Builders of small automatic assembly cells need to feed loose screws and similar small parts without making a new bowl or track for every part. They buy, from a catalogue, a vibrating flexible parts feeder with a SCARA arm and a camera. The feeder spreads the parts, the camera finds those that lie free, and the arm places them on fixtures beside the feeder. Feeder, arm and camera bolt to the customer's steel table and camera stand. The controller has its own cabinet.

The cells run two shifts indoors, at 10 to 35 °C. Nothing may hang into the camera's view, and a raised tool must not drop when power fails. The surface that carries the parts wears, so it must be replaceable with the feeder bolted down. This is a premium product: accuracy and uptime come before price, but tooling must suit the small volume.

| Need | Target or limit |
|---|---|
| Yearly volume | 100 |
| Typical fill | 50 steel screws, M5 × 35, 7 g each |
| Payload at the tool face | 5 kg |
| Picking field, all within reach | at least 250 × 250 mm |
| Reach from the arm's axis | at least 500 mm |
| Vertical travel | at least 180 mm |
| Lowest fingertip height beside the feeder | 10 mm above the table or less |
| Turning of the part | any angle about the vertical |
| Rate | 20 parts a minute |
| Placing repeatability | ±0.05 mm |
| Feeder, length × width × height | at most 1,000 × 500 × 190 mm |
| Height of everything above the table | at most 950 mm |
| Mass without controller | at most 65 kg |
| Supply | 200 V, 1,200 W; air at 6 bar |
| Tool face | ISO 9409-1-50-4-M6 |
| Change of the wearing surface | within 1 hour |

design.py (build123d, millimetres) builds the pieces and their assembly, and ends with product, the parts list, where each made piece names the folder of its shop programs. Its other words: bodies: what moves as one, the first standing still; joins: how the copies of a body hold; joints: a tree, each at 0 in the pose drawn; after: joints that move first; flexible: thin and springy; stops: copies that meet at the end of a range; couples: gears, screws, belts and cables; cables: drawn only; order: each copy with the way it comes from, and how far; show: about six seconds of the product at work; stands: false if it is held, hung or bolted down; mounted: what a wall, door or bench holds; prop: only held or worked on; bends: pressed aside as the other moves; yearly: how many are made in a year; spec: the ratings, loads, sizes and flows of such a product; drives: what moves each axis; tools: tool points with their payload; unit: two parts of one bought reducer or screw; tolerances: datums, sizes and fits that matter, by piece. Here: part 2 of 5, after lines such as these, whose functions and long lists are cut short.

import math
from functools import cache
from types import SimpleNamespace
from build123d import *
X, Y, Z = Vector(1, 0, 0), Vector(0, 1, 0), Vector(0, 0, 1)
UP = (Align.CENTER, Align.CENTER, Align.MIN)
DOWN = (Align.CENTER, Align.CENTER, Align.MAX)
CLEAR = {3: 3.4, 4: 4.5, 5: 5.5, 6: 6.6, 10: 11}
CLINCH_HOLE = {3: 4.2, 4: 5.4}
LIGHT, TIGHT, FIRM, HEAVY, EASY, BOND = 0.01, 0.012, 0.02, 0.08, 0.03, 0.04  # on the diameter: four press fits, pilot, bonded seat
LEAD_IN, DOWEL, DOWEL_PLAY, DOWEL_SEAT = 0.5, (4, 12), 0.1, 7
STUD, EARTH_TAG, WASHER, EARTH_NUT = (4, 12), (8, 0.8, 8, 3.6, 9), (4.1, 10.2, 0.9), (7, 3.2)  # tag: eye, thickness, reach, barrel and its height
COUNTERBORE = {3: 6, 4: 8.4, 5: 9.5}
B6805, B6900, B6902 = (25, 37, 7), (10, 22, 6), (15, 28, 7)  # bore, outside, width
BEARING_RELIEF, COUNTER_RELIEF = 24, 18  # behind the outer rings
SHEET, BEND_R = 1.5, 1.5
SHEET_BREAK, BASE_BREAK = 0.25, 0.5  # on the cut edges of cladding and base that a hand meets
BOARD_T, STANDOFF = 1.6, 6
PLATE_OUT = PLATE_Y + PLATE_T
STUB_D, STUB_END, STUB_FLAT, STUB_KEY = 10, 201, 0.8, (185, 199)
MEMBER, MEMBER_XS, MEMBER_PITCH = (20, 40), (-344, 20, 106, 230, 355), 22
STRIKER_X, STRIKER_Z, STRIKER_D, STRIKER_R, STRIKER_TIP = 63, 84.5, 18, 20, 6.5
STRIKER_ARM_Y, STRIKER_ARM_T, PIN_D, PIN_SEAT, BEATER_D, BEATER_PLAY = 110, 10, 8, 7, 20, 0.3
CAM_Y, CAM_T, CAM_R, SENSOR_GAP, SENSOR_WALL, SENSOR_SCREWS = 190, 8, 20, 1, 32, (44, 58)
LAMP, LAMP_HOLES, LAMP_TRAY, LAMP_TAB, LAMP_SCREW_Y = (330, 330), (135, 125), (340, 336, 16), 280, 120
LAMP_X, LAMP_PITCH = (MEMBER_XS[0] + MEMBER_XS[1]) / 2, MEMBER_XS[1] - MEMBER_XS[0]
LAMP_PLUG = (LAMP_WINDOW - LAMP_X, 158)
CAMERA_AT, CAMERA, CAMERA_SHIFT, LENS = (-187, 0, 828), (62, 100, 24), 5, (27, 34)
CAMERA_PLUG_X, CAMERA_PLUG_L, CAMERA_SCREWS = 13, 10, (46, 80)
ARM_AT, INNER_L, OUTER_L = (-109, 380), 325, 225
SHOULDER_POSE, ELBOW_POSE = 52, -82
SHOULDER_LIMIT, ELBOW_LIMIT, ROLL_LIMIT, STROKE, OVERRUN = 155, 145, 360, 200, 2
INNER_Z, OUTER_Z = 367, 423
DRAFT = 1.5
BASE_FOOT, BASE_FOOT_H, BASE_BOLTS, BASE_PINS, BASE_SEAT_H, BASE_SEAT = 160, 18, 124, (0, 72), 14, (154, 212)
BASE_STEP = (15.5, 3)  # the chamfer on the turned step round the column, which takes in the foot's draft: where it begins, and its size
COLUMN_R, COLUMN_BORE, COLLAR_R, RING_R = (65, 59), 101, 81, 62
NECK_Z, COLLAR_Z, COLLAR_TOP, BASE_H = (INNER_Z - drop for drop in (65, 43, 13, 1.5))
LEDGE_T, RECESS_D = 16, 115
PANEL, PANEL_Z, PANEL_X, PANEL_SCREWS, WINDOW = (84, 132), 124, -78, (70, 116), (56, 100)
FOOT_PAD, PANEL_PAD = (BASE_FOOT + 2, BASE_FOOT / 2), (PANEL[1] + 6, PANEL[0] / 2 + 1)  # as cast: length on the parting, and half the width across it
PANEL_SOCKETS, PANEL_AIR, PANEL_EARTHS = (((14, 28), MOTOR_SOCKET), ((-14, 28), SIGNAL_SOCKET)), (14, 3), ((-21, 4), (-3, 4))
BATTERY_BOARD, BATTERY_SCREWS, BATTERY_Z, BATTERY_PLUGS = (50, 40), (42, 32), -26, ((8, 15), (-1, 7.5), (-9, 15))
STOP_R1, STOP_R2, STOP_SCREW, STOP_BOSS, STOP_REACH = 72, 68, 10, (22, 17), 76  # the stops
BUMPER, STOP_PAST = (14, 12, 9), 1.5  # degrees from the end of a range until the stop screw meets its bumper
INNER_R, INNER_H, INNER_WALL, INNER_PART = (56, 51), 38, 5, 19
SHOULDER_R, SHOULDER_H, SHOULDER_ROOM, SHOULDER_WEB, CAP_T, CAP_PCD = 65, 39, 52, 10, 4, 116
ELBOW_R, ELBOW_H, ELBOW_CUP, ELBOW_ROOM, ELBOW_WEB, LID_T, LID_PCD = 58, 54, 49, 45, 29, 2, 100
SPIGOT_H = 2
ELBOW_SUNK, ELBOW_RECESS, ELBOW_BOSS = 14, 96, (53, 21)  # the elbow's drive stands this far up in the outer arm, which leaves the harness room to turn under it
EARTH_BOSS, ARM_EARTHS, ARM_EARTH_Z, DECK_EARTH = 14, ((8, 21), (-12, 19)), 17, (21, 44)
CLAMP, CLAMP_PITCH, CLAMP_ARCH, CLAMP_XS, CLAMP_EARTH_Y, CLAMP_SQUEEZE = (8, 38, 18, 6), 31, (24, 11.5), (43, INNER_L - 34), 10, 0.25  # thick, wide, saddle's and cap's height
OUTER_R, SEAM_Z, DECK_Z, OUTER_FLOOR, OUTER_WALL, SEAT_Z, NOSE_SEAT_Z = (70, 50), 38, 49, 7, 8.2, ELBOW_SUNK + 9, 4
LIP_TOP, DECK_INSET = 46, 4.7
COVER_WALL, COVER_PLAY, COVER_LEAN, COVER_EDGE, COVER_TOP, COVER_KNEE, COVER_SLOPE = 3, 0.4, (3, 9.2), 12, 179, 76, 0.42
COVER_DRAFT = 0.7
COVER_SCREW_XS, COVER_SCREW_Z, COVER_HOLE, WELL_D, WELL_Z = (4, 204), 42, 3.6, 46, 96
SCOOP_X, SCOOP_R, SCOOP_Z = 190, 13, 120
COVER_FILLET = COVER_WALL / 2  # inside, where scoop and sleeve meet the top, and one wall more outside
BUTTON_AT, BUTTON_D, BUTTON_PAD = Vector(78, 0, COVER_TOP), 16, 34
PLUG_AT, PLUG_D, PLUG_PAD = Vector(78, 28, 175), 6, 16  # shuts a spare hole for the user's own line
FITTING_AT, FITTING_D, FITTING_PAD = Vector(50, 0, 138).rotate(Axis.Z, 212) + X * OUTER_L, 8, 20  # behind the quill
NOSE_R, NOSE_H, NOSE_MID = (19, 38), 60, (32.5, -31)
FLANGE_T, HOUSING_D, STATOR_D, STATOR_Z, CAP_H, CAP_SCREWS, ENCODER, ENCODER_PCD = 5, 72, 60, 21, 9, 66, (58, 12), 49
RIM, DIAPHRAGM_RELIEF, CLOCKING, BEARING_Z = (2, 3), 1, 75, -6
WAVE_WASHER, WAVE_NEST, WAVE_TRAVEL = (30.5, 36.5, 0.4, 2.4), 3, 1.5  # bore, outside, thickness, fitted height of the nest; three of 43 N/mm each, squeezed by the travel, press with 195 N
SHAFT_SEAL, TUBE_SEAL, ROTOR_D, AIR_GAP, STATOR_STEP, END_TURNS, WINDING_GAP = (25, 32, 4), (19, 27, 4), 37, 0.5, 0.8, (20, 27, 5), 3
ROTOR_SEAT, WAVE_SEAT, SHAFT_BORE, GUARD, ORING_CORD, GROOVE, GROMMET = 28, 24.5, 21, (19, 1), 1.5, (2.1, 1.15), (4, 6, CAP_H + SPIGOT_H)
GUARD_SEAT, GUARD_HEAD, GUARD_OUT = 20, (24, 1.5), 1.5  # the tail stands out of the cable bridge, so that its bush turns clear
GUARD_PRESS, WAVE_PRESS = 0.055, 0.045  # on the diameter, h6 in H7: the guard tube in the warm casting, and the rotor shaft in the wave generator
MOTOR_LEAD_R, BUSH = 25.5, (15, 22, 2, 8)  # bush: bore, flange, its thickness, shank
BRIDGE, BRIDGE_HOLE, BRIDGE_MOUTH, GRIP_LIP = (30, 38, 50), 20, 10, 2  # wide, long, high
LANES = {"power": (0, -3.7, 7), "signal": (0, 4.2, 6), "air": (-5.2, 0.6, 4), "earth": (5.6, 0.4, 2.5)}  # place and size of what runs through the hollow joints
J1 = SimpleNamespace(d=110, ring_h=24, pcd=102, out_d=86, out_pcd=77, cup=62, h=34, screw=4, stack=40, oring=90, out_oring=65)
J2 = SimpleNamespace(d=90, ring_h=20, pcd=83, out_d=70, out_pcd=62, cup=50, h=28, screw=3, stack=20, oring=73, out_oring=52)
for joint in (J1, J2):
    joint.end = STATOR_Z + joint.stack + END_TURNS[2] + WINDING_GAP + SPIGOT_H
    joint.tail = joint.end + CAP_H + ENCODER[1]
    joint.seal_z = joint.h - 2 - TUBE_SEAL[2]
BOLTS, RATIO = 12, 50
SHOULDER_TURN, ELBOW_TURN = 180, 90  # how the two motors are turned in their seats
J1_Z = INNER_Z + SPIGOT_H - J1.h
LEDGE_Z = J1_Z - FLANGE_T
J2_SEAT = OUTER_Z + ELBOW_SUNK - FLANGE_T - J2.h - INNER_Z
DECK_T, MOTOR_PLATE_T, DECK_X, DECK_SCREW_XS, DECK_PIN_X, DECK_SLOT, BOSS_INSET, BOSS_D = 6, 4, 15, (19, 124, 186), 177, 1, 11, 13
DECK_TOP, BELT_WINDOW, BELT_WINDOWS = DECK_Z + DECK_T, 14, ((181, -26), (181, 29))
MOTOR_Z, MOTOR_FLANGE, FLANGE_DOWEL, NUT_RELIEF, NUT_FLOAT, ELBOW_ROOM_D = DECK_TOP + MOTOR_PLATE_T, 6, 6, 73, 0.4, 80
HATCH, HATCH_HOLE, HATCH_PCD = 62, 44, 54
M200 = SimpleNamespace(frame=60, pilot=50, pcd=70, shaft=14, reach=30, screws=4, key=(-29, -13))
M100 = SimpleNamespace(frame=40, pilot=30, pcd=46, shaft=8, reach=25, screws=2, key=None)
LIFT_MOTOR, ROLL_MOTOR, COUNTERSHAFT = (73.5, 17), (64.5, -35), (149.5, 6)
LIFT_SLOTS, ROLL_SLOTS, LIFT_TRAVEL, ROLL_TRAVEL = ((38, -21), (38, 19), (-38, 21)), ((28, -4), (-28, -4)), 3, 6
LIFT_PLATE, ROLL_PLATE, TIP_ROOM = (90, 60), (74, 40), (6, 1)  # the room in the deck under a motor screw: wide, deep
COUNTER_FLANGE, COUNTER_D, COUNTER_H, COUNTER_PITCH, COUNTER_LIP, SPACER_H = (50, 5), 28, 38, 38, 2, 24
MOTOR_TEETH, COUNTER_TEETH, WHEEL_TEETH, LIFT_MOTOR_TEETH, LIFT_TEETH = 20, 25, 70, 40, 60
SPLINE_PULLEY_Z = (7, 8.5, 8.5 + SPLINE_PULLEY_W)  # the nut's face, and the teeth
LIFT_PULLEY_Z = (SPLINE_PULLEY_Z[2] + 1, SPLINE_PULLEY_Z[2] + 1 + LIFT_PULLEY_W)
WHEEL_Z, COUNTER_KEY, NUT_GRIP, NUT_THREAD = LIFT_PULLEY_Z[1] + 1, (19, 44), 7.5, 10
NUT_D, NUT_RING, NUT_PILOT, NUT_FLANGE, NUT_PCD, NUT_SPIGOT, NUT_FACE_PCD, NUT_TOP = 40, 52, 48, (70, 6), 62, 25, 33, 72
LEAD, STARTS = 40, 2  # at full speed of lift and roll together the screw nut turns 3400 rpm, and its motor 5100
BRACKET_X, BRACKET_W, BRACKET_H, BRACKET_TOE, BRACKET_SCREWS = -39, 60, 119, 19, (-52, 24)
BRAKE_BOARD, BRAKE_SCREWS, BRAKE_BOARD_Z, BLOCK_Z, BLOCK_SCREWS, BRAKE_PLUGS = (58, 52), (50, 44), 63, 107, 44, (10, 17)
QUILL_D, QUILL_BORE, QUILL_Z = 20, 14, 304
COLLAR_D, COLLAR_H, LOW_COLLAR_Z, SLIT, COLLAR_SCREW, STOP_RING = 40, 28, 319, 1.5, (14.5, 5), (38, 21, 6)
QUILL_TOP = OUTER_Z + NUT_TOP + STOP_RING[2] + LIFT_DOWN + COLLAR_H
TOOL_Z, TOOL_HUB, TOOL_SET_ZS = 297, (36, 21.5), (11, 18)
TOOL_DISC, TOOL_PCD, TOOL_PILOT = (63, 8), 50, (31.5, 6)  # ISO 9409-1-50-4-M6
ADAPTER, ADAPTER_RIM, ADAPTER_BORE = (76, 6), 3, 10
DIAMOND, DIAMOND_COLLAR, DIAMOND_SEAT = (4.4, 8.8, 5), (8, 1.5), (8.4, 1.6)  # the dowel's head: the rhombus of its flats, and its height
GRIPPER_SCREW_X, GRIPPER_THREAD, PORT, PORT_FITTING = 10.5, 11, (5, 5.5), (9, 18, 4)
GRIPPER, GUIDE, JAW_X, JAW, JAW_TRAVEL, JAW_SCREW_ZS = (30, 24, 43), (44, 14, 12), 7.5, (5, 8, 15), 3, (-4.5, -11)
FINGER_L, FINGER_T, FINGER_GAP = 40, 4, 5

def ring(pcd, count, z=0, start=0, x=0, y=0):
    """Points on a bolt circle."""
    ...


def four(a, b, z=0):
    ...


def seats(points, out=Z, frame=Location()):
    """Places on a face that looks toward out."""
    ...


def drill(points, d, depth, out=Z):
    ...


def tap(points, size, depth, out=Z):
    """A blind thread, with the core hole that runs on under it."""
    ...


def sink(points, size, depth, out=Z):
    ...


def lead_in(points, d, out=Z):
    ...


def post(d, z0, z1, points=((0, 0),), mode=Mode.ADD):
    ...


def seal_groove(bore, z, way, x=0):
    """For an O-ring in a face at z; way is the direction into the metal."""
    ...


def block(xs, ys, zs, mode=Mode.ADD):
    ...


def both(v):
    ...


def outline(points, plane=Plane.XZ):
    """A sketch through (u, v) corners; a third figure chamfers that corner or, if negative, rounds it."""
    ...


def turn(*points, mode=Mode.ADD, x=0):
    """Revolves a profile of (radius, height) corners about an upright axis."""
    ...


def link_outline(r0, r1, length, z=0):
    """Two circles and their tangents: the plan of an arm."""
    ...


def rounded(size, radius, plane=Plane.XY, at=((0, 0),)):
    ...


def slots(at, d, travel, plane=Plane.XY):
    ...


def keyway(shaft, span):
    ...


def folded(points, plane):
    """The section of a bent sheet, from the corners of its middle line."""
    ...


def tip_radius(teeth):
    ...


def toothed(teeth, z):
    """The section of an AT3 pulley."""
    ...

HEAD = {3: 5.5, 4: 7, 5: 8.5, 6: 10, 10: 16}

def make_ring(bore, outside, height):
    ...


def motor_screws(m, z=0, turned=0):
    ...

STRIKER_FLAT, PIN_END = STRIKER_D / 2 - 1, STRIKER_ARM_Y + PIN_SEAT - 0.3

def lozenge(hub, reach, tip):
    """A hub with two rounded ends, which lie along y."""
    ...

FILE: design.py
def make_striker_arm():
    """The tips pass under the belt; the blind seats keep the pins from walking out."""
    with BuildPart() as arm:
        extrude(lozenge(15, STRIKER_R, STRIKER_TIP), amount=STRIKER_ARM_T, dir=Z)
        post(STRIKER_D + EASY, 0, STRIKER_ARM_T, mode=Mode.SUBTRACT)
        post(PIN_D - FIRM, 0, PIN_SEAT, ring(2 * STRIKER_R, 2, start=90), Mode.SUBTRACT)
        lead_in([(0, 0, 0)], STRIKER_D + EASY, -Z)
        lead_in(ring(2 * STRIKER_R, 2, start=90), PIN_D - FIRM, -Z)
        drill([(15, 0, STRIKER_ARM_T / 2)], 5, 15, X)
    return arm.part


def make_striker_pin():
    return make_ring(0, PIN_D, 2 * PIN_END)


def make_striker_roller():
    return make_ring(PIN_D + BEATER_PLAY, BEATER_D, 2 * STRIKER_ARM_Y - 1)


def make_index_cam():
    with BuildPart() as cam:
        extrude(Rot(0, 0, 180) * link_outline(10, 5, CAM_R - 5), amount=CAM_T, dir=Z)
        post(STUB_D, 0, CAM_T, mode=Mode.SUBTRACT)
        drill([(CAM_R, 0, CAM_T / 2)], 4, CAM_R, X)
    return cam.part


SENSOR_OUT, SENSOR_BRACKET = CAM_Y + CAM_T / 2 - PLATE_OUT, (20, 22, 33)  # wide, out from the plate, high


def make_sensor_bracket():
    """The leg that lies on the side plate stands up from z = 0; the sensor's leg points to -y."""
    wide, out, high = SENSOR_BRACKET
    with BuildPart() as bracket:
        extrude(folded([(-SHEET / 2, high), (-SHEET / 2, SHEET / 2), (-out, SHEET / 2)], Plane.YZ), amount=wide / 2, both=True)
        drill([(0, 0, z - SENSOR_WALL) for z in SENSOR_SCREWS], CLEAR[4], SHEET, Y)
        drill([(0, -SENSOR_OUT, SHEET)], 8.4, SHEET)
    return bracket.part


def make_board(size, holes):
    with BuildPart() as board:
        extrude(rounded(size, 2), amount=BOARD_T)
        post(3.2, 0, BOARD_T, holes, Mode.SUBTRACT)
    return board.part


LAMP_POSTS = [Vector(i * LAMP_HOLES[0], k * LAMP_HOLES[1], 0) for i in (-1, 0, 1) for k in (-1, 0, 1)] + [Vector(LAMP_PLUG) + X * 14]  # the last one backs the plug


def make_lamp_board():
    return make_board(LAMP, LAMP_POSTS)


def make_lamp_tray():
    """Hangs under two cross members; its sides stiffen it and throw the light back."""
    long, wide, high = LAMP_TRAY
    side = (wide - SHEET) / 2
    with BuildPart() as tray:
        extrude(folded([(-side, high), (-side, SHEET / 2), (side, SHEET / 2), (side, high)], Plane.YZ), amount=long / 2, both=True)
        extrude(rounded((LAMP_PITCH + MEMBER[0], LAMP_TAB), 4), amount=SHEET)
        post(CLEAR[3], 0, SHEET, four(LAMP_PITCH, 2 * LAMP_SCREW_Y), Mode.SUBTRACT)
        post(CLINCH_HOLE[3], 0, SHEET, LAMP_POSTS, Mode.SUBTRACT)
    return tray.part


def make_battery_board():
    return make_board(BATTERY_BOARD, four(*BATTERY_SCREWS))


def make_brake_board():
    return make_board(BRAKE_BOARD, four(*BRAKE_SCREWS))


CAMERA_MOUNT = [p + Y * CAMERA_SHIFT for p in four(*CAMERA_SCREWS, CAMERA[2])]
CAMERA_PLUGS = [Vector(x, CAMERA_SHIFT + CAMERA[1] / 2, CAMERA[2] / 2) for x in both(CAMERA_PLUG_X)]


def make_camera():
    with BuildPart() as camera:
        extrude(rounded(CAMERA[:2], 3, at=[(0, CAMERA_SHIFT)]), amount=CAMERA[2])
        chamfer(camera.edges().filter_by(Plane.XY), 1)
        drill([(0, 0, 0)], 25.4, 6, -Z)  # C mount, 1-32 UN
        drill(CAMERA_MOUNT, 4, 6)  # M4 for the stand
        with Locations(*seats(CAMERA_PLUGS, Y)):
            Cylinder(6, CAMERA_PLUG_L, align=UP)  # M12 sockets for Ethernet and supply
    return camera.part


def make_lens():
    r, length = LENS[0] / 2, LENS[1]
    with BuildPart() as lens:
        turn((0, 4), (12.7, 4), (12.7, 0), (r + 1, 0), (r + 1, -5), (r, -5), (r, -17), (r + 0.6, -17), (r + 0.6, -length, 0.6), (r - 2, -length), (r - 3, 3 - length), (0, 3 - length))
        with Locations(*seats([(1 - r, 0, -11)], -X)):
            Cylinder(1.2, 5, align=UP)
            with Locations((0, 0, 4)):
                Cylinder(2.5, 4, align=UP)
    return lens.part


# ================================================================ arm: castings and covers
def drafted_pad(centre, size, half):
    """A block that is cast across y: largest on the parting y = 0."""
    with BuildPart() as boss:
        with BuildSketch(Plane.XZ):
            with Locations(centre):
                Rectangle(*size)
        extrude(amount=half, both=True, taper=DRAFT)
    return boss.part


STOP_FLANK = HEAD[STOP_SCREW] / 2 + BUMPER[1]  # from the stop screw's axis to the lug
LEAN = math.tan(math.radians(DRAFT))
SHOULDER_BUMPER_Z, ELBOW_BUMPER_Z = BASE_H - 0.5 - BUMPER[2] / 2, ELBOW_H - BUMPER[2] / 2


def stop_lug(limit, reach, foot, level, top):
    """A drafted wedge that fills the angle which a joint doesn't sweep; its bumpers sit at the height level."""
    half = math.radians(180 - limit - STOP_PAST)
    apex = (STOP_FLANK - LEAN * (level - foot)) / math.sin(half)
    wide = (reach - apex) * math.tan(half)
    with BuildPart() as lug:
        extrude(outline([(-apex, 0, -2), (-reach, wide, -2), (-reach, -wide, -2)], Plane.XY.offset(foot)), amount=top - foot, taper=DRAFT)
    return lug.part


def bumper_seats(limit, radius, level):
    """On the two flanks of a stop lug, with z toward the stop screw."""
    along = math.sqrt(radius**2 - (STOP_FLANK - BUMPER[1] / 2)**2)
    return [Rot(0, 0, side * (limit + STOP_PAST)) * Pos(along, side * STOP_FLANK, level) * Rot(side * (90 - DRAFT), 0, 0) for side in (-1, 1)]


def make_bumper():
    with BuildPart() as bumper:
        Box(BUMPER[0], BUMPER[2], BUMPER[1], align=UP)
    return bumper.part


def clocking(pcd, z=0, turned=0, x=0):
    """The place of a dowel between two screws of a reducer."""
    return ring(pcd, 1, z, CLOCKING + turned, x)


def base_outside(stock=0):
    with BuildPart() as body:
        low = -stock - 3
        add(drafted_pad((0, (BASE_FOOT_H + low) / 2), (FOOT_PAD[0], BASE_FOOT_H - low), FOOT_PAD[1]))
        turn((0, 5), (COLUMN_R[0] + 8, 5), (COLUMN_R[0] + 8, BASE_FOOT_H - 2), (COLUMN_R[0], BASE_FOOT_H + 8, -12), (COLUMN_R[1], NECK_Z, -25), (COLLAR_R, COLLAR_Z, -12),
             (COLLAR_R, COLLAR_TOP, -3), (RING_R, COLLAR_TOP + 1, -1.5), (RING_R, BASE_H + stock), (0, BASE_H + stock * 2))
        foot, top = COLLAR_TOP - 4, BASE_H + stock + 1
        add(stop_lug(SHOULDER_LIMIT, COLLAR_R + 9, foot, SHOULDER_BUMPER_Z, top + 1) & drafted_pad((0, (foot + top) / 2 - 1), (2 * COLLAR_R - 2, top - foot + 2), COLLAR_R / 2))
        add(drafted_pad((PANEL_X + 17 - stock, PANEL_Z), (38 + 2 * stock, PANEL_PAD[0]), PANEL_PAD[1]))
    return body.part


def base_room(stock=0, prints=0):
    """The column's inside, its two seats and the window for the connectors."""
    bore, seat, recess = COLUMN_BORE / 2, HOUSING_D / 2 + EASY / 2 - stock, RECESS_D / 2 - stock
    with BuildPart() as room:
        turn((0, -10 - prints), (bore, -10 - prints), (bore, LEDGE_Z - LEDGE_T - 10, -6), (HOUSING_D / 2 + EASY / 2, LEDGE_Z - LEDGE_T), *[(seat, LEDGE_Z - LEDGE_T + 0.5)] * bool(stock),
             (seat, LEDGE_Z + stock, 0.5), (recess, LEDGE_Z + stock),
             (recess, BASE_H + 5 + prints), (0, BASE_H + 5 + prints))
        extrude(rounded(WINDOW, 8, Plane.YZ.offset(-30), [(0, PANEL_Z)]), amount=PANEL_X + 25 - prints)
    return room.part


def drafted_corners(long, half):
    """The outline of a pad that is cast across y, and is so long on the parting."""
    side = [(long / 2 - LEAN * half, -half), (long / 2, 0), (long / 2 - LEAN * half, half)]
    return [*side, *[(-u, -v) for u, v in side]]


def base_foot():
    """Its sides are as cast; its faces and corners are turned."""
    with BuildPart() as foot:
        with BuildSketch():
            Polygon(*drafted_corners(*FOOT_PAD), align=None)
            Circle(BASE_SEAT[1] / 2, mode=Mode.INTERSECT)
        extrude(amount=BASE_SEAT_H)
        chamfer(foot.edges().filter_by(Plane.XY), BASE_BREAK)
    return foot.part


def panel_seat():
    """The milled face of the pad round the window, with its edge broken."""
    with BuildPart() as seat:
        with BuildSketch(Plane((PANEL_X, 0, PANEL_Z), x_dir=Z, z_dir=X)):
            Polygon(*drafted_corners(*PANEL_PAD), align=None)
        extrude(amount=2 * BASE_BREAK)
        chamfer(seat.edges().group_by(Axis.X)[0], BASE_BREAK)
    return seat.part


def make_base():
    with BuildPart() as base:
        add(base_outside())
        block(both(BASE_FOOT), both(BASE_FOOT), (-20, BASE_SEAT_H), Mode.SUBTRACT)
        seat, (low, size) = BASE_SEAT[0] / 2, BASE_STEP
        turn((seat, 0), (BASE_FOOT, 0), (BASE_FOOT, low + size), (seat - size, low + size), (seat, low), mode=Mode.SUBTRACT)
        add(base_foot())
        block((-BASE_FOOT, PANEL_X + 2 * BASE_BREAK), both(BASE_FOOT), (BASE_FOOT_H + 5, 200), Mode.SUBTRACT)
        add(panel_seat())
        add(base_room(), mode=Mode.SUBTRACT)
        post(2 * BASE_FOOT, BASE_H, BASE_H + 5, mode=Mode.SUBTRACT)
        sole, window = base.faces().sort_by(Axis.Z)[0], base.faces().filter_by(Plane.YZ).sort_by(SortBy.AREA)[-1]
        chamfer(sole.inner_wires()[0].edges() + window.inner_wires()[0].edges(), BASE_BREAK)
        drill(four(BASE_BOLTS, BASE_BOLTS, BASE_SEAT_H), CLEAR[10], BASE_SEAT_H)
        drill([(x, BASE_PINS[0], 0) for x in both(BASE_PINS[1])], 6, 8, -Z)
        tap(ring(J1.pcd, BOLTS, LEDGE_Z), J1.screw, 12.5)
        drill(clocking(J1.pcd, LEDGE_Z, SHOULDER_TURN), DOWEL[0] + DOWEL_PLAY, DOWEL_SEAT)
        tap([(PANEL_X, p.X, PANEL_Z + p.Y) for p in four(*PANEL_SCREWS)], 4, 10, -X)
    return base.part


def make_connector_panel():
    with BuildPart() as panel:
        extrude(rounded(PANEL, 4), amount=SHEET)
        post(CLEAR[4], 0, SHEET, four(*PANEL_SCREWS), Mode.SUBTRACT)
        for at, (d, _) in PANEL_SOCKETS:
            post(d + 0.4, 0, SHEET, [at], Mode.SUBTRACT)
        post(FITTING_D + 0.4, 0, SHEET, [PANEL_AIR], Mode.SUBTRACT)
        post(STUD[0], 0, SHEET, PANEL_EARTHS, Mode.SUBTRACT)
        post(CLINCH_HOLE[3], 0, SHEET, [p + Y * BATTERY_Z for p in four(*BATTERY_SCREWS)], Mode.SUBTRACT)
    return panel.part


def barrel(r, low, high, x):
    """A round boss of the inner arm, drafted both ways from the parting."""
    turn((0, low), (r - LEAN * (INNER_PART - low), low), (r, INNER_PART), (r - LEAN * (high - INNER_PART), high), (0, high), x=x)


def inner_arm_outside(stock=0):
    plan = link_outline(*INNER_R, INNER_L, INNER_PART)
    with BuildPart() as body:
        extrude(plan, amount=INNER_H - INNER_PART, dir=Z, taper=DRAFT)
        extrude(-plan if plan.normal_at().Z > 0 else plan, amount=INNER_PART - 1, taper=DRAFT)
        levels = body.edges().filter_by(Plane.XY).group_by(Axis.Z)
        fillet(levels[0] + levels[-1], 6)
        barrel(SHOULDER_R, -stock, SHOULDER_H + stock, 0)
        barrel(ELBOW_R, -stock, ELBOW_H + stock, INNER_L)
        with Locations((INNER_L, 0)):
            add(stop_lug(ELBOW_LIMIT, STOP_REACH, INNER_H - 2, ELBOW_BUMPER_Z, ELBOW_H + stock))
        with Locations((STOP_R1, 0, 2)):
            Cone(STOP_BOSS[0] / 2 - 0.3, STOP_BOSS[0] / 2, 2 + stock, align=DOWN)
        turn((0, J2_SEAT + SPIGOT_H), (ELBOW_CUP, J2_SEAT + SPIGOT_H, -3), (ELBOW_CUP + 1.2, ELBOW_H + 4), (0, ELBOW_H + 4), x=INNER_L, mode=Mode.SUBTRACT)
    return body.part


def inner_arm_room(stock=0):
    """The cable way: from over the shoulder's web, along the beam, to under the elbow's web."""
    wide = [r - INNER_WALL - 1.5 for r in INNER_R]
    with BuildPart() as room:
        extrude(outline([(12, -wide[0]), (INNER_L - 50, -wide[1]), (INNER_L - 20, -34), (INNER_L - 20, 34), (INNER_L - 50, wide[1]), (12, wide[0])], Plane.XY.offset(1 + INNER_WALL)),
                amount=INNER_H - 2 * INNER_WALL - 1)
        fillet(room.edges().filter_by(lambda e: e.length > 100), 4)
        post(2 * SHOULDER_ROOM + 8, 0, SHOULDER_WEB, mode=Mode.SUBTRACT)
        post(STOP_BOSS[0], 0, STOP_BOSS[1], [(STOP_R1, 0)], Mode.SUBTRACT)
        post(2 * ELBOW_CUP + 12, ELBOW_WEB, ELBOW_H, [(INNER_L, 0)], Mode.SUBTRACT)
        turn((0, SHOULDER_WEB), (SHOULDER_ROOM, SHOULDER_WEB, -3), (SHOULDER_ROOM, SHOULDER_H + stock), (0, SHOULDER_H + stock))
        turn((0, ELBOW_WEB), (ELBOW_ROOM, ELBOW_WEB, -3), (ELBOW_ROOM, -stock), (0, -stock), x=INNER_L)
        post(EARTH_BOSS, 0, ARM_EARTH_Z + stock, ARM_EARTHS, Mode.SUBTRACT)
    return room.part


def clamp_screws(x=0, z=0):
    return [Vector(x, y, z) for y in both(CLAMP_PITCH / 2)]


def make_inner_arm():
    elbow = [(INNER_L, 0)]
    with BuildPart() as arm:
        add(inner_arm_outside())
        add(inner_arm_room(), mode=Mode.SUBTRACT)
        post(J1.out_d + EASY, 0, SPIGOT_H, mode=Mode.SUBTRACT)
        post(J2.out_d + EASY, J2_SEAT, ELBOW_H, elbow, Mode.SUBTRACT)
        seal_groove(J1.out_oring, SPIGOT_H, 1)
        seal_groove(J2.out_oring, J2_SEAT, -1, INNER_L)
        post(GUARD_SEAT, 0, ELBOW_H, [(0, 0), *elbow], Mode.SUBTRACT)
        lead_in([(0, 0, 0)], J1.out_d + EASY, -Z)
        lead_in([(INNER_L, 0, J2_SEAT + SPIGOT_H)], J2.out_d + EASY)
        lead_in([(0, 0, SHOULDER_WEB)], GUARD_SEAT)
        lead_in([(INNER_L, 0, ELBOW_WEB)], GUARD_SEAT, -Z)
        drill(clocking(J1.out_pcd, SHOULDER_WEB), DOWEL[0] - TIGHT, SHOULDER_WEB)
        drill(clocking(J2.out_pcd, J2_SEAT, x=INNER_L), DOWEL[0] - TIGHT, J2_SEAT - ELBOW_WEB)
        drill(ring(J1.out_pcd, BOLTS, SHOULDER_WEB), CLEAR[J1.screw], SHOULDER_WEB)
        drill(ring(J2.out_pcd, BOLTS, J2_SEAT, x=INNER_L), CLEAR[J2.screw], J2_SEAT - ELBOW_WEB)
        tap(ring(CAP_PCD, 4, SHOULDER_H), 3, 7)
        tap(ring(LID_PCD, 4, x=INNER_L), 3, 7, -Z)
        tap([(*p, ARM_EARTH_Z) for p in ARM_EARTHS], 4, 10)
        tap(clamp_screws(CLAMP_XS[0], SHOULDER_WEB), 3, 7)
        tap(clamp_screws(CLAMP_XS[1], ELBOW_WEB), 3, 7, -Z)
        drill([(STOP_R1, 0, 0)], STOP_SCREW, STOP_BOSS[1], -Z)
    return arm.part


CLAMPED = {"power": LANES["power"][1], "signal": LANES["signal"][1], "earth": CLAMP_EARTH_Y}


def make_clamp(saddle):
    """The two halves meet on z = 0, the saddle below, and each groove is shallower than half its cable. The air tube passes under the saddle's arch."""
    (thick, wide, high, cap), (arch, rise), way = CLAMP, CLAMP_ARCH, -1 if saddle else 1
    with BuildPart() as half:
        with BuildSketch(Plane.YZ):
            Rectangle(wide, high if saddle else cap, align=(Align.CENTER, Align.MAX if saddle else Align.MIN))
            for kind, y in CLAMPED.items():
                r = max(LANES[kind][2] / 2, 1.6)
                with Locations((y, way * (LANES[kind][2] / 2 - CLAMP_SQUEEZE - r))):
                    Circle(r, mode=Mode.SUBTRACT)
            if saddle:
                with Locations((0, -high)):
                    RectangleRounded(arch, 2 * rise, 3, mode=Mode.SUBTRACT)
        extrude(amount=thick / 2, both=True)
        post(CLEAR[3], -high, cap, clamp_screws(), Mode.SUBTRACT)
    return half.part


def make_shoulder_cap():
    with BuildPart() as cap:
        turn((0, 0), (SHOULDER_R - 0.5, 0), (SHOULDER_R - 0.5, CAP_T, -3), (0, CAP_T))
        sink(ring(CAP_PCD, 4, CAP_T), 3, CAP_T)
    return cap.part


def make_elbow_lid():
    with BuildPart() as lid:
        post(2 * ELBOW_R, 0, LID_T)
        post(CLEAR[3], 0, LID_T, ring(LID_PCD, 4), Mode.SUBTRACT)
    return lid.part


FLANK = (OUTER_R[0] - OUTER_R[1]) / OUTER_L


def flank_normal(side):
    return Vector(FLANK, side * math.sqrt(1 - FLANK**2), 0)


def flank(station, side, inset, z=0):
    """A point on the outer arm's straight flank, or inside it."""
    return Vector(station, 0, z) + flank_normal(side) * (OUTER_R[0] - FLANK * station - inset)


def plan(inset, z):
    face = link_outline(OUTER_R[0] - inset, OUTER_R[1] - inset, OUTER_L, z)
    return face if face.normal_at().Z > 0 else -face


DECK_SCREWS = [flank(x, side, BOSS_INSET, DECK_Z) for x in DECK_SCREW_XS for side in (1, -1)]
DECK_PINS = [flank(DECK_PIN_X, side, BOSS_INSET, DECK_Z) for side in (1, -1)]
BRACKET_SEATS = [Vector(BRACKET_SCREWS[0], y, DECK_Z) for y in both(BRACKET_SCREWS[1])]
LIP_INSET = COVER_WALL + COVER_PLAY


def outer_arm_outside(stock=0):
    with BuildPart() as body:
        extrude(-plan(0, SEAM_Z), amount=SEAM_Z, taper=2)
        fillet(body.edges().group_by(Axis.Z)[0], 10)
        extrude(plan(0, SEAM_Z), amount=DECK_Z + stock - SEAM_Z, taper=2)
    return body.part


def outer_arm_casting(stock=0):
    """An open tub with bosses along its wall. The lip for the cover is cut from the wall's top."""
    top, outside = DECK_Z + stock, outer_arm_outside(stock)
    with BuildPart() as tub:
        add(outside)
        extrude(-plan(OUTER_WALL, DECK_Z + 3), amount=DECK_Z + 3 - OUTER_FLOOR, taper=2, mode=Mode.SUBTRACT)
        fillet(tub.edges().filter_by_position(Axis.Z, OUTER_FLOOR - 0.01, OUTER_FLOOR + 0.01), 3)
        for p in DECK_SCREWS + DECK_PINS + BRACKET_SEATS:
            with Locations(Location((p.X, p.Y, OUTER_FLOOR - 1), math.copysign(90, p.Y))):
                Cone(BOSS_D / 2 + 1.2, BOSS_D / 2 - stock * 0.03, top - OUTER_FLOOR + 1, align=UP)
        post(STOP_BOSS[0], OUTER_FLOOR - 1, STOP_BOSS[1], [(STOP_R2, 0)])
        block((ELBOW_BOSS[0] - 5, STOP_R2), both(STOP_BOSS[0] / 2 - 2), (OUTER_FLOOR - 1, STOP_BOSS[1]))
        turn((0, OUTER_FLOOR - 1), (ELBOW_BOSS[0] + 0.4, OUTER_FLOOR - 1), (ELBOW_BOSS[0], ELBOW_BOSS[1], -2), (J2.d / 2 + 1.5, ELBOW_BOSS[1]), (J2.d / 2 + 1.3, SEAT_Z + stock), (0, SEAT_Z + stock))
    return tub.part


def hatch_screws(z=0, x=0, y=0):
    return ring(HATCH_PCD, 3, z, 60, x, y)


def make_belt_hatch():
    """Through this opening the spline belt is led onto its small pulley, and its tension is tried."""
    with BuildPart() as hatch:
        post(HATCH, 0, LID_T)
        post(CLEAR[3], 0, LID_T, hatch_screws(), Mode.SUBTRACT)
    return hatch.part


def make_outer_arm():
    nose = [(OUTER_L, 0)]
    with BuildPart() as arm:
        add(outer_arm_casting())
        for inset, z in ((LIP_INSET, SEAM_Z), (DECK_INSET, LIP_TOP)):
            extrude(plan(-5, z) - plan(inset, z), amount=DECK_Z - z, dir=Z, mode=Mode.SUBTRACT)
        post(ELBOW_RECESS, 0, ELBOW_SUNK, mode=Mode.SUBTRACT)
        post(HOUSING_D + EASY, 0, SEAT_Z, mode=Mode.SUBTRACT)
        drill(ring(J2.pcd, BOLTS, SEAT_Z), CLEAR[J2.screw], SEAT_Z)
        post(NUT_RELIEF, NOSE_SEAT_Z, OUTER_FLOOR + 1, nose, Mode.SUBTRACT)
        post(NUT_PILOT + EASY, 0, SEAT_Z, nose, Mode.SUBTRACT)
        drill(ring(NUT_PCD, 6, NOSE_SEAT_Z, x=OUTER_L), CLEAR[4], NOSE_SEAT_Z)
        lead_in([(0, 0, ELBOW_SUNK)], HOUSING_D + EASY, -Z)
        lead_in([(OUTER_L, 0, 0)], NUT_PILOT + EASY, -Z)
        drill([Vector(p.X, -p.Y, ELBOW_SUNK) for p in clocking(J2.pcd, 0, ELBOW_TURN)], DOWEL[0] + DOWEL_PLAY, 5, -Z)
        post(HATCH_HOLE, 0, OUTER_FLOOR, [COUNTERSHAFT], Mode.SUBTRACT)
        post(3, 0, OUTER_FLOOR, hatch_screws(0, *COUNTERSHAFT), Mode.SUBTRACT)
        drill([(STOP_R2, 0, 0)], STOP_SCREW, STOP_BOSS[1], -Z)
        tap(DECK_SCREWS + BRACKET_SEATS, 4, 11.5)
        drill(DECK_PINS, DOWEL[0] - TIGHT, DOWEL_SEAT)
        for side in (1, -1):
            drill([flank(x, side, LIP_INSET, COVER_SCREW_Z) for x in COVER_SCREW_XS], 3, 6.5, flank_normal(side))
    return arm.part


def crown(x):
    """The cover's top: level over the motors, falling toward the quill."""
    return COVER_TOP - COVER_SLOPE * (math.hypot(x - COVER_KNEE, 36) + x - COVER_KNEE) / 2


def hood(wall=0):
    """Lofted through rings: up the leaning flanks, round the top edge and in to the middle."""
    foot, edge, middle = SEAM_Z - bool(wall), COVER_EDGE - wall, OUTER_L / 2 - 12

    def loop(rise, turn=0, shrink=1):
        r0, r1 = (r - wall - rise * (crown(x) - foot) * math.tan(math.radians(COVER_DRAFT)) - lean * rise**2 - edge * (1 - math.cos(turn)) for r, lean, x in zip(OUTER_R, COVER_LEAN, (0, OUTER_L)))
        corner = math.acos((r0 - r1) / OUTER_L)
        rear = [(r0 * math.cos(a), r0 * math.sin(a)) for a in (math.pi + (corner - math.pi) * k / 10 for k in range(11))]
        front = [(OUTER_L + r1 * math.cos(a), r1 * math.sin(a)) for a in (corner * (1 - k / 7) for k in range(8))]
        half = rear + [tuple(p + (q - p) * k / 18 for p, q in zip(rear[-1], front[0])) for k in range(1, 18)] + front
        points = [(middle + (x - middle) * shrink, y * shrink) for x, y in half + [(x, -y) for x, y in half[-2:0:-1]]]
        return Wire([Edge.make_spline([(x, y, foot + rise * (crown(x) - COVER_EDGE - foot) + edge * math.sin(turn)) for x, y in points], periodic=True, parameters=list(range(len(points) + 1)))])

    sides = [loop(k / 14) for k in range(15)]
    rim = [loop(1, math.pi / 8 * k) for k in range(1, 5)]
    top = [loop(1, math.pi / 2, k / 10) for k in range(9, 0, -1)]
    return Solid.make_loft([*sides, *rim, *top, Vertex(middle, 0, crown(middle) - wall)])


COVER_PADS = ((BUTTON_AT, BUTTON_PAD, BUTTON_D), (PLUG_AT, PLUG_PAD, PLUG_D), (FITTING_AT, FITTING_PAD, FITTING_D))


def pad(top, d, depth):
    """A level seat that rises out of the cover's top."""
    with Locations(top):
        Cone(d / 2 + depth * math.tan(math.radians(2)), d / 2, depth, align=DOWN)


def well(d, low):
    """The sleeve that the quill passes through."""
    with BuildPart() as cone:
        with Locations((OUTER_L, 0, low)):
            Cone(d / 2, d / 2 + 1, 50, align=UP)
    return cone.part


def scoop(wall=0):
    """The dish that runs back from the quill's sleeve."""
    with BuildPart() as dish:
        extrude(-link_outline(SCOOP_R + 2 + wall, SCOOP_R + 2 + wall, OUTER_L - SCOOP_X, SCOOP_Z + 30), amount=30 + wall, dir=-Z, taper=4)
        fillet(dish.edges().group_by(Axis.Z)[0], 4 + wall)
    return Pos(SCOOP_X, 0, 0) * dish.part

def scoop_rim(body):
    """The edges in which scoop and sleeve meet the top and each other."""
    top, sleeve = body.faces().sort_by(SortBy.AREA)[-1], body.faces().filter_by(GeomType.CONE).sort_by(SortBy.AREA)[-1]
    return body.edges().filter_by(lambda e: e.bounding_box().min.Z > WELL_Z + 1 and (e in top.edges() or e in sleeve.edges()))


@cache
def cover_outside():
    with BuildPart() as body:
        add(hood())
        add(scoop(), mode=Mode.SUBTRACT)
        add(well(WELL_D, WELL_Z), mode=Mode.SUBTRACT)
        fillet(scoop_rim(body), COVER_FILLET + COVER_WALL)
        for top, d, hole in COVER_PADS:
            pad(top, d, 13)
            drill([top], hole + 0.4, COVER_WALL)
    return body.part


@cache
def cover_room():
    with BuildPart() as room:
        add(hood(COVER_WALL))
        add(scoop(COVER_WALL), mode=Mode.SUBTRACT)
        add(well(WELL_D + 4, WELL_Z), mode=Mode.SUBTRACT)
        fillet(scoop_rim(room), COVER_FILLET)
        for top, d, _ in COVER_PADS:
            pad(top - Z * COVER_WALL, d - 2 * COVER_WALL, 12)
    return room.part


def make_arm_cover():
    outside, room = cover_outside(), cover_room()
    with BuildPart() as cover:
        add(outside)
        add(room, mode=Mode.SUBTRACT)
        for side in (1, -1):  # screw holes
            drill([flank(x, side, -1, COVER_SCREW_Z) for x in COVER_SCREW_XS], COVER_HOLE, 6, flank_normal(side))
    return cover.part


def make_nose():
    seat = -NUT_FLANGE[1]
    with BuildPart() as nose:
        with BuildSketch(Plane.XZ):
            with BuildLine():
                ThreePointArc((NOSE_R[0], -NOSE_H), NOSE_MID, (NOSE_R[1], seat))
                Polyline((NOSE_R[1], seat), (NOSE_R[1], -0.3), (NUT_FLANGE[0] / 2 + EASY, -0.3), (NUT_FLANGE[0] / 2 + EASY, seat), (NUT_RING / 2 + 0.5, seat), (NUT_RING / 2 + 0.5, -31),
                         (NUT_D / 2 + 1, -31), (NUT_D / 2 + 1, -47), (QUILL_D / 2 + 1, -47), (QUILL_D / 2 + 1, -NOSE_H), (NOSE_R[0], -NOSE_H))
            make_face()
        revolve(axis=Axis.Z)
        tap(ring(NUT_PCD, 6, seat), 4, 11.5)
    return nose.part


# ================================================================ arm: joint cartridges (z = 0 on the reducer's back, output up)
def make_flexspline(j):
    """Hat-shaped flexspline with the outer ring of the crossed roller bearing."""
    with BuildPart() as part:
        turn((j.cup / 2 - 0.8, 0), (j.d / 2, 0, 0.3), (j.d / 2, j.ring_h, 0.5), (j.out_d / 2 + 0.05, j.ring_h), (j.out_d / 2 + 0.05, 2.5), (j.cup / 2, 2.5), (j.cup / 2, j.h - 1), (j.cup / 2 - 0.8, j.h - 1))
        drill(ring(j.pcd, BOLTS, j.ring_h), CLEAR[j.screw] if j is J1 else j.screw, j.ring_h)
        drill(clocking(j.pcd), DOWEL[0] + DOWEL_PLAY, 5, -Z)
    return part.part


def make_circular_spline(j):
    with BuildPart() as part:
        turn((j.cup / 2 + 0.05, 2.55), (j.out_d / 2, 2.55), (j.out_d / 2, j.h, 0.3), (j.cup / 2 + 0.05, j.h))
        drill(ring(j.out_pcd, BOLTS, j.h), j.screw, 12)
        drill(clocking(j.out_pcd, j.h), DOWEL[0] + DOWEL_PLAY, DOWEL_SEAT)
    return part.part


def make_wave_generator(j):
    bore, seal, cam = WAVE_SEAT / 2, TUBE_SEAL[1] / 2, j.cup / 2 - 0.85
    with BuildPart() as part:
        turn((bore, 0), (bore + 2, 0), (bore + 2, j.h - 14), (cam, j.h - 14), (cam, j.h - 2, 0.5), (seal, j.h - 2, 0.3), (seal, j.seal_z), (bore, j.seal_z))
    return part.part


ROTOR_BEARING_R, FRONT_SEAT = (B6805[1] + FIRM) / 2, BEARING_Z - B6805[2]


def make_motor_housing(j):
    """The rim centres the reducer on its rigid ring, and the floor stands clear of its diaphragm."""
    body, stator, pilot, rim, seal = HOUSING_D / 2, (STATOR_D + BOND) / 2, (j.d + EASY) / 2, j.d / 2 + RIM[0], SHAFT_SEAL[1] / 2
    with BuildPart() as housing:
        turn((seal, -DIAPHRAGM_RELIEF, 0.4), (j.out_d / 2, -DIAPHRAGM_RELIEF), (j.out_d / 2, 0), (pilot, 0), (pilot, RIM[1], LEAD_IN), (rim, RIM[1]), (rim, -FLANGE_T, 0.5), (body, -FLANGE_T),
             (body, -j.end, 0.8), (stator, -j.end, 0.4), (stator, -STATOR_Z), (stator - STATOR_STEP, -STATOR_Z), (stator - STATOR_STEP, FRONT_SEAT), (ROTOR_BEARING_R, FRONT_SEAT, 0.4),
             (ROTOR_BEARING_R, BEARING_Z), (seal, BEARING_Z))
        seal_groove(j.oring, 0, -1)
        drill(ring(j.pcd, BOLTS), CLEAR[j.screw], FLANGE_T)
        drill(clocking(j.pcd), DOWEL[0] - TIGHT, FLANGE_T)
        tap(ring(CAP_SCREWS, 4, -j.end, 45), 3, 9, -Z)
    return housing.part


def encoder_screws(z=0):
    return ring(ENCODER_PCD, 2, z, 90)


WASHER_SEAT = SPIGOT_H - B6805[2] - WAVE_WASHER[3]


def make_motor_cap():
    """z = 0 lies on the housing's end. The rear bearing slides in it, and the motor's lead leaves through it along the axis."""
    with BuildPart() as cap:
        turn((ROTOR_BEARING_R, SPIGOT_H, 0.4), (STATOR_D / 2, SPIGOT_H, 0.5), (STATOR_D / 2, 0), (HOUSING_D / 2, 0), (HOUSING_D / 2, -CAP_H, 0.3), (ROTOR_SEAT / 2, -CAP_H),
             (ROTOR_SEAT / 2, WASHER_SEAT), (ROTOR_BEARING_R, WASHER_SEAT))
        drill(ring(CAP_SCREWS, 4, 0, 45), CLEAR[3], CAP_H)
        drill(encoder_screws(SPIGOT_H), 3, CAP_H + SPIGOT_H)
        drill([(MOTOR_LEAD_R, 0, SPIGOT_H)], GROMMET[1], CAP_H + SPIGOT_H)
    return cap.part


def make_rotor_shaft(j):
    """The lip seal runs on a hardened track, which is ground with the seat of the front bearing."""
    seat, wave, bore, rear, top = (B6805[0] + LIGHT) / 2, (WAVE_SEAT + WAVE_PRESS) / 2, SHAFT_BORE / 2, SPIGOT_H - j.end, j.seal_z - 0.5
    with BuildPart() as shaft:
        turn((bore, top), (wave, top, 0.5), (wave, 0), (seat, 0), (seat, FRONT_SEAT), (ROTOR_SEAT / 2, FRONT_SEAT, 0.3), (ROTOR_SEAT / 2, rear, 0.3), (seat, rear), (seat, 1 - j.tail, 0.5), (bore, 1 - j.tail))
    return shaft.part


def make_stator(j):
    r, bore, top, end, (inner, outer, turns) = STATOR_D / 2, ROTOR_D / 2 + AIR_GAP, -STATOR_Z, -STATOR_Z - j.stack, END_TURNS
    with BuildPart() as stator:
        turn((bore, top), (inner, top), (inner, top + turns), (outer, top + turns, -2), (outer, top), (r, top), (r, end), (outer, end), (outer, end - turns, -2), (inner, end - turns), (inner, end), (bore, end))
    return stator.part


def make_encoder():
    with BuildPart() as encoder:
        turn((17.5, 0), (ENCODER[0] / 2, 0), (ENCODER[0] / 2, -ENCODER[1], 0.8), (17.5, -ENCODER[1]))
        drill(encoder_screws(), CLEAR[3], ENCODER[1])
        block((MOTOR_LEAD_R - GROMMET[1] / 2 - 0.5, ENCODER[0]), both(ENCODER[0]), (-ENCODER[1], 0), Mode.SUBTRACT)
    return encoder.part


def make_cable_bridge():
    """Stands on an encoder's back, which is z = 0, and holds the harness far enough from the joint to let it twist. The cables are laid in through the mouth."""
    wide, long, high = BRIDGE
    leg, tip = (SHEET - long) / 2, wide / 2
    with BuildPart() as bridge:
        extrude(folded([(tip, SHEET / 2), (leg, SHEET / 2), (leg, high - SHEET / 2), (tip, high - SHEET / 2)], Plane.XZ), amount=wide / 2, both=True)
        extrude(rounded((12, ENCODER[0]), 4), amount=SHEET)
        drill(encoder_screws(SHEET), CLEAR[3], SHEET)
        drill([(0, 0, SHEET)], SHAFT_BORE, SHEET)
        drill([(0, 0, high)], BRIDGE_HOLE, SHEET)
        block((0, wide), both(BRIDGE_MOUTH / 2), (high - SHEET, high), Mode.SUBTRACT)
    return bridge.part


def web(j):
    return SHOULDER_WEB - SPIGOT_H if j is J1 else J2_SEAT - ELBOW_WEB


def guard_length(j):
    return web(j) + j.h + j.tail + SHEET + GUARD_OUT


def make_guard_tube(j):
    """z = 0 is the shoulder that stops on the inner arm. It is hardened, and its seat and seal track are ground in one holding."""
    r, bore, seat, (head, thick), tail = GUARD[0] / 2, GUARD[0] / 2 - GUARD[1], (GUARD_SEAT + GUARD_PRESS) / 2, GUARD_HEAD, -guard_length(j)
    with BuildPart() as tube:
        turn((bore, tail), (r, tail, LEAD_IN), (r, -web(j)), (seat, LEAD_IN - web(j)), (seat, 0), (head / 2, 0), (head / 2, thick, 0.3), (bore, thick))
    return tube.part


# ================================================================ arm: lift and roll
def offsets(centre, steps, z):
    return [Vector(centre[0] + dx, centre[1] + dy, z) for dx, dy in steps]


COUNTER_SCREWS = [(0, y) for y in both(COUNTER_PITCH / 2)]
TIP_ROOMS = [(p + Vector(at), travel) for m, at, travel in ((M200, LIFT_MOTOR, LIFT_TRAVEL), (M100, ROLL_MOTOR, ROLL_TRAVEL)) for p in motor_screws(m)]


def make_deck():
    with BuildPart() as deck:
        extrude(plan(DECK_INSET, 0), amount=DECK_T)
        block((-OUTER_L, DECK_X), both(OUTER_L), (0, DECK_T), Mode.SUBTRACT)
        post(ELBOW_ROOM_D, 0, DECK_T, mode=Mode.SUBTRACT)
        extrude(slots([(LIFT_MOTOR[0] - 24, LIFT_MOTOR[1] - 3)], 40, 20), amount=DECK_T, mode=Mode.SUBTRACT)
        extrude(slots([LIFT_MOTOR], 55, LIFT_TRAVEL) + slots([ROLL_MOTOR], 27, ROLL_TRAVEL) + slots([COUNTERSHAFT], 14, ROLL_TRAVEL), amount=DECK_T, mode=Mode.SUBTRACT)
        for at, travel in TIP_ROOMS:
            extrude(slots([at], TIP_ROOM[0], travel, Plane.XY.offset(DECK_T)), amount=-TIP_ROOM[1], mode=Mode.SUBTRACT)
        post(NUT_PILOT + NUT_FLOAT, 0, DECK_T, [(OUTER_L, 0)], Mode.SUBTRACT)  # the screw nut finds its place on the quill before it is screwed tight
        post(BELT_WINDOW, 0, DECK_T, BELT_WINDOWS, Mode.SUBTRACT)  # to try the belts' tension
        post(CLEAR[4], 0, DECK_T, DECK_SCREWS, Mode.SUBTRACT)
        post(DOWEL[0] + EASY, 0, DECK_T, DECK_PINS[:1], Mode.SUBTRACT)
        with BuildSketch():  # the second dowel only keeps the deck from turning
            with Locations((DECK_PINS[1].X, DECK_PINS[1].Y)):
                SlotCenterToCenter(DECK_SLOT, DOWEL[0] + EASY, rotation=90)
        extrude(amount=DECK_T, mode=Mode.SUBTRACT)
        post(4, 0, DECK_T, [DECK_EARTH] + ring(NUT_PCD, 6, x=OUTER_L) + offsets(LIFT_MOTOR, LIFT_SLOTS, 0) + offsets(ROLL_MOTOR, ROLL_SLOTS, 0) + offsets(COUNTERSHAFT, COUNTER_SCREWS, 0), Mode.SUBTRACT)
    return deck.part


def make_motor_plate(lift):
    m, at, size, places, travel = (M200, LIFT_MOTOR, LIFT_PLATE, LIFT_SLOTS, LIFT_TRAVEL) if lift else (M100, ROLL_MOTOR, ROLL_PLATE, ROLL_SLOTS, ROLL_TRAVEL)
    with BuildPart() as plate:
        extrude(rounded(size, 4), amount=MOTOR_PLATE_T)
        post(ELBOW_ROOM_D, 0, MOTOR_PLATE_T, [(-at[0], -at[1])], Mode.SUBTRACT)
        post(m.pilot + 0.2, 0, MOTOR_PLATE_T, mode=Mode.SUBTRACT)
        post(4, 0, MOTOR_PLATE_T, motor_screws(m), Mode.SUBTRACT)
        extrude(slots(places, CLEAR[4], travel), amount=MOTOR_PLATE_T, mode=Mode.SUBTRACT)
    return plate.part


def make_counter_housing():
    with BuildPart() as housing:
        turn((COUNTER_RELIEF / 2, 0), (COUNTER_FLANGE[0] / 2, 0, 0.3), (COUNTER_FLANGE[0] / 2, COUNTER_FLANGE[1], 0.3), (COUNTER_D / 2, COUNTER_FLANGE[1]), (COUNTER_D / 2, COUNTER_H, 0.5),
             ((B6900[1] - TIGHT) / 2, COUNTER_H, 0.4), ((B6900[1] - TIGHT) / 2, COUNTER_LIP), (COUNTER_RELIEF / 2, COUNTER_LIP))
        extrude(slots(COUNTER_SCREWS, CLEAR[4], ROLL_TRAVEL), amount=COUNTER_FLANGE[1], mode=Mode.SUBTRACT)
    return housing.part


def make_bearing_spacer():
    return make_ring(COUNTER_RELIEF, B6900[1] - 0.1, SPACER_H)


def make_countershaft():
    """Heights as in the arm: the head lies on the upper bearing."""
    seat, r, top, foot = (B6900[0] + LIGHT) / 2, (STUB_D - 0.02) / 2, DECK_TOP + COUNTER_H, SPLINE_PULLEY_Z[1]
    with BuildPart() as shaft:
        turn((0, foot), (r, foot, 0.5), (r, DECK_TOP), (seat, DECK_TOP + 1), (seat, top), (6.5, top), (6.5, top + 3, 0.5), (0, top + 3))
        keyway(STUB_D, COUNTER_KEY)
    return shaft.part


def make_nut_pulley(spline):
    """z = 0 lies on the nut's face."""
    teeth, heights = (WHEEL_TEETH, SPLINE_PULLEY_Z) if spline else (LIFT_TEETH, (LIFT_PULLEY_Z[0], *LIFT_PULLEY_Z))
    hub, top = heights[1] - heights[0], heights[2] - heights[0]
    with BuildPart() as pulley:
        extrude(toothed(teeth, hub), amount=top - hub, dir=Z)
        if spline:
            post(NUT_D + 2, 0, hub)
            post(2 * tip_radius(teeth) + 5, hub - 1, hub)
        post(NUT_SPIGOT + EASY, 0, top, mode=Mode.SUBTRACT)
        drill(ring(NUT_FACE_PCD, 6, top), CLEAR[3], top)
        drill(ring(NUT_FACE_PCD, 6, top), COUNTERBORE[3], top - NUT_GRIP)
    return pulley.part


def make_nut_ring(spline):
    """The fixed ring of a rotary nut: flange on z = 0, pilot below, body above."""
    r, top = NUT_D / 2 + 0.05, 30 if spline else 16
    with BuildPart() as part:
        turn((r, -4.5), (NUT_PILOT / 2, -4.5, 0.4), (NUT_PILOT / 2, 0), (NUT_FLANGE[0] / 2, 0), (NUT_FLANGE[0] / 2, NUT_FLANGE[1], 0.4), (NUT_RING / 2, NUT_FLANGE[1]), (NUT_RING / 2, top, 0.5), (r, top))
        drill(ring(NUT_PCD, 6, NUT_FLANGE[1]), CLEAR[4], NUT_FLANGE[1])
    return part.part


def make_rotary_nut(spline):
    """z = 0 is the face for the pulley."""
    r, length = QUILL_D / 2 + 0.03, 53 if spline else NUT_TOP - LIFT_PULLEY_Z[1]
    with BuildPart() as nut:
        turn((r, -2), (NUT_SPIGOT / 2, -2, 0.4), (NUT_SPIGOT / 2, 0), (NUT_D / 2, 0, 0.3), (NUT_D / 2, length, 0.5), (r, length))
        drill(ring(NUT_FACE_PCD, 6), 3, NUT_THREAD, -Z)
        if spline:
            post(2.9, 4, length - 4, ring(QUILL_D + 0.6, 2, start=90))  # the rows of balls
    return nut.part


QUILL_FLAT = QUILL_D / 2 - 0.8


def make_quill():
    """Both ball tracks run out through the top end, under the collar."""
    length, first = QUILL_TOP - QUILL_Z, 50
    path = Helix(LEAD, LEAD, QUILL_D / 2 + 0.3)
    groove = sweep(Plane.XZ.shift_origin(path @ 0) * Circle(1.7), path, is_frenet=True)
    with BuildPart() as quill:
        turn((QUILL_BORE / 2, 0), (QUILL_D / 2, 0, 0.5), (QUILL_D / 2, length, 0.5), (QUILL_BORE / 2, length))
        for z in range(first, length, LEAD // STARTS):
            add(Pos(0, 0, z) * groove, mode=Mode.SUBTRACT)
        post(3, 0, length, ring(QUILL_D + 0.6, 2, start=90), Mode.SUBTRACT)
        block((QUILL_FLAT, QUILL_D), both(QUILL_D), (1.5, 14.5), Mode.SUBTRACT)
    return quill.part


COLLAR_SEAT = 5


def make_stop_collar():
    at = [(COLLAR_SCREW[0], COLLAR_D / 2, COLLAR_H / 2)]
    with BuildPart() as collar:
        turn((QUILL_D / 2 + 0.01, 0, 0.4), (COLLAR_D / 2, 0, 1), (COLLAR_D / 2, COLLAR_H, 1), (QUILL_D / 2 + 0.01, COLLAR_H, 0.4))
        block((0, COLLAR_D), both(SLIT / 2), (0, COLLAR_H), Mode.SUBTRACT)
        drill(at, COLLAR_SCREW[1], COLLAR_D, Y)
        drill(at, CLEAR[COLLAR_SCREW[1]], COLLAR_D / 2, Y)
        drill(at, COUNTERBORE[COLLAR_SCREW[1]], COLLAR_D / 2 - COLLAR_SEAT, Y)
    return collar.part


def make_tool_flange():
    bore, seat, (disc, t), (hub, h), (pilot, deep) = (QUILL_D + EASY) / 2, QUILL_Z - TOOL_Z, TOOL_DISC, TOOL_HUB, TOOL_PILOT
    with BuildPart() as flange:
        turn((pilot / 2, 0, 0.4), (disc / 2, 0, 0.5), (disc / 2, t, 0.5), (hub / 2, t), (hub / 2, h, 0.5), (bore, h, 0.5), (bore, seat), (QUILL_BORE / 2, seat), (QUILL_BORE / 2, deep), (pilot / 2, deep))
        post(6, 0, t, ring(TOOL_PCD, 4, start=45), Mode.SUBTRACT)
        post(FLANGE_DOWEL + LIGHT, 0, t, [(-TOOL_PCD / 2, 0)], Mode.SUBTRACT)
        drill([(hub / 2, 0, z) for z in TOOL_SET_ZS], 5, hub / 2, X)
    return flange.part


def make_gripper_adapter():
    """Its rim centres it on the tool flange, whose face shuts the dowel's collar in."""
    (d, t), pilot = ADAPTER, (TOOL_DISC[0] + EASY) / 2
    with BuildPart() as adapter:
        turn((ADAPTER_BORE / 2, 0), (d / 2, 0, 1), (d / 2, t + ADAPTER_RIM, 1), (pilot, t + ADAPTER_RIM, LEAD_IN), (pilot, t), (ADAPTER_BORE / 2, t))
        sink(ring(TOOL_PCD, 4, start=45), 6, t, -Z)
        sink([(x, 0, t) for x in both(GRIPPER_SCREW_X)], 4, t)
        post(FLANGE_DOWEL - TIGHT, 0, t, [(-TOOL_PCD / 2, 0)], Mode.SUBTRACT)
        drill([(-TOOL_PCD / 2, 0, t)], *DIAMOND_SEAT)
    return adapter.part


def make_gripper_body():
    foot = -GRIPPER[2] - GUIDE[2]
    with BuildPart() as body:
        extrude(rounded(GRIPPER[:2], 2), amount=-GRIPPER[2])
        block(both(GUIDE[0] / 2), both(GUIDE[1] / 2), (foot, -GRIPPER[2]))
        for side in (1, -1):
            track = (side * (JAW_X - 3.5 - JAW_TRAVEL), side * (JAW_X + 8.5))
            block(track, both(5.53), (foot + 2.97, foot + 9.03), Mode.SUBTRACT)
            block(track, both(JAW[1] / 2 + 0.05), (foot, foot + 3), Mode.SUBTRACT)
        drill([(x, 0, 0) for x in both(GRIPPER_SCREW_X)], 4, GRIPPER_THREAD)
        drill([(0, 0, 0)], *PORT)  # air port
    return body.part


def make_gripper_jaw():
    with BuildPart() as jaw:
        block((JAW_X - 3.5, JAW_X + 8.5), both(5.5), (3, 9))
        block((JAW_X, JAW_X + JAW[0]), both(JAW[1] / 2), (-JAW[2], 3))
        drill([(JAW_X + JAW[0], 0, z) for z in JAW_SCREW_ZS], 3, JAW[0], X)
    return jaw.part


def make_finger():
    seat, back, heel = JAW_X + JAW[0], JAW_X + JAW[0] + FINGER_T, -JAW[2] - 2.5
    with BuildPart() as finger:
        extrude(outline([(seat, -1), (back, -1), (back, heel - 2), (FINGER_GAP + 3, -FINGER_L), (FINGER_GAP, -FINGER_L), (FINGER_GAP, heel), (seat, heel, -2.2)]), amount=JAW[1] / 2, both=True)
        drill([(back, 0, z) for z in JAW_SCREW_ZS], CLEAR[3], FINGER_T, X)
    return finger.part


def make_board_bracket():
    """Stands on z = 0, its face toward +x."""
    wall = BRACKET_X - SHEET / 2
    with BuildPart() as bracket:
        extrude(folded([(BRACKET_X - BRACKET_TOE, SHEET / 2), (wall, SHEET / 2), (wall, BRACKET_H)], Plane.XZ), amount=BRACKET_W / 2, both=True)
        post(CLEAR[4], 0, SHEET, BRACKET_SEATS, Mode.SUBTRACT)
        drill([(BRACKET_X, p.X, BRAKE_BOARD_Z + p.Y) for p in four(*BRAKE_SCREWS)], CLINCH_HOLE[3], SHEET, X)
        drill([(BRACKET_X, y, BLOCK_Z) for y in both(BLOCK_SCREWS / 2)], CLEAR[3], SHEET, X)
    return bracket.part


def make_power_block():
    with BuildPart() as part:
        extrude(rounded((54, 22), 2), amount=12)
        with GridLocations(13, 0, 4, 1):
            Box(11, 14, 17, align=UP)
        drill(ring(BLOCK_SCREWS, 2), 3, 8, -Z)
    return part.part


# ================================================================ places
BASE = Location((*ARM_AT, 0), -90)
INNER = Location((*ARM_AT, INNER_Z), SHOULDER_POSE - 90)
OUTER = INNER * Location((INNER_L, 0, OUTER_Z - INNER_Z), ELBOW_POSE)
AXIS = OUTER * Pos(OUTER_L, 0, 0)
QUILL = Pos(AXIS.position.X, AXIS.position.Y, 0)
FLIP, HALF, HALF_TURN = Rot(180, 0, 0), Rot(0, 0, 180), Rot(0, 180, 0)
SHOULDER = BASE * Location((0, 0, J1_Z), SHOULDER_TURN)
ELBOW = OUTER * Pos(0, 0, ELBOW_SUNK - FLANGE_T) * FLIP * Rot(0, 0, ELBOW_TURN)
CARTRIDGES = ((SHOULDER, J1), (ELBOW, J2))
BRIDGES = [at * Pos(0, 0, -j.tail) * FLIP for at, j in CARTRIDGES]
GRIP_ZS = (J1_Z - J1.tail - BRIDGE[2] + SHEET / 2, ELBOW_SUNK - FLANGE_T + J2.tail + BRIDGE[2] - SHEET / 2)
GRIPS = [BASE * Pos(0, 0, GRIP_ZS[0]) * HALF_TURN, OUTER * Location((0, 0, GRIP_ZS[1]), 90)]
GUARDS = [INNER * Pos(0, 0, SHOULDER_WEB), INNER * Pos(INNER_L, 0, ELBOW_WEB) * HALF_TURN]
BUSHES = [*(at * Pos(0, 0, GUARD_HEAD[1]) for at in GUARDS), *(at * Pos(0, 0, -guard_length(j)) * FLIP for at, j in zip(GUARDS, (J1, J2)))]
CLAMP_ZS = (SHOULDER_WEB + CLAMP[2], ELBOW_WEB - CLAMP[2])
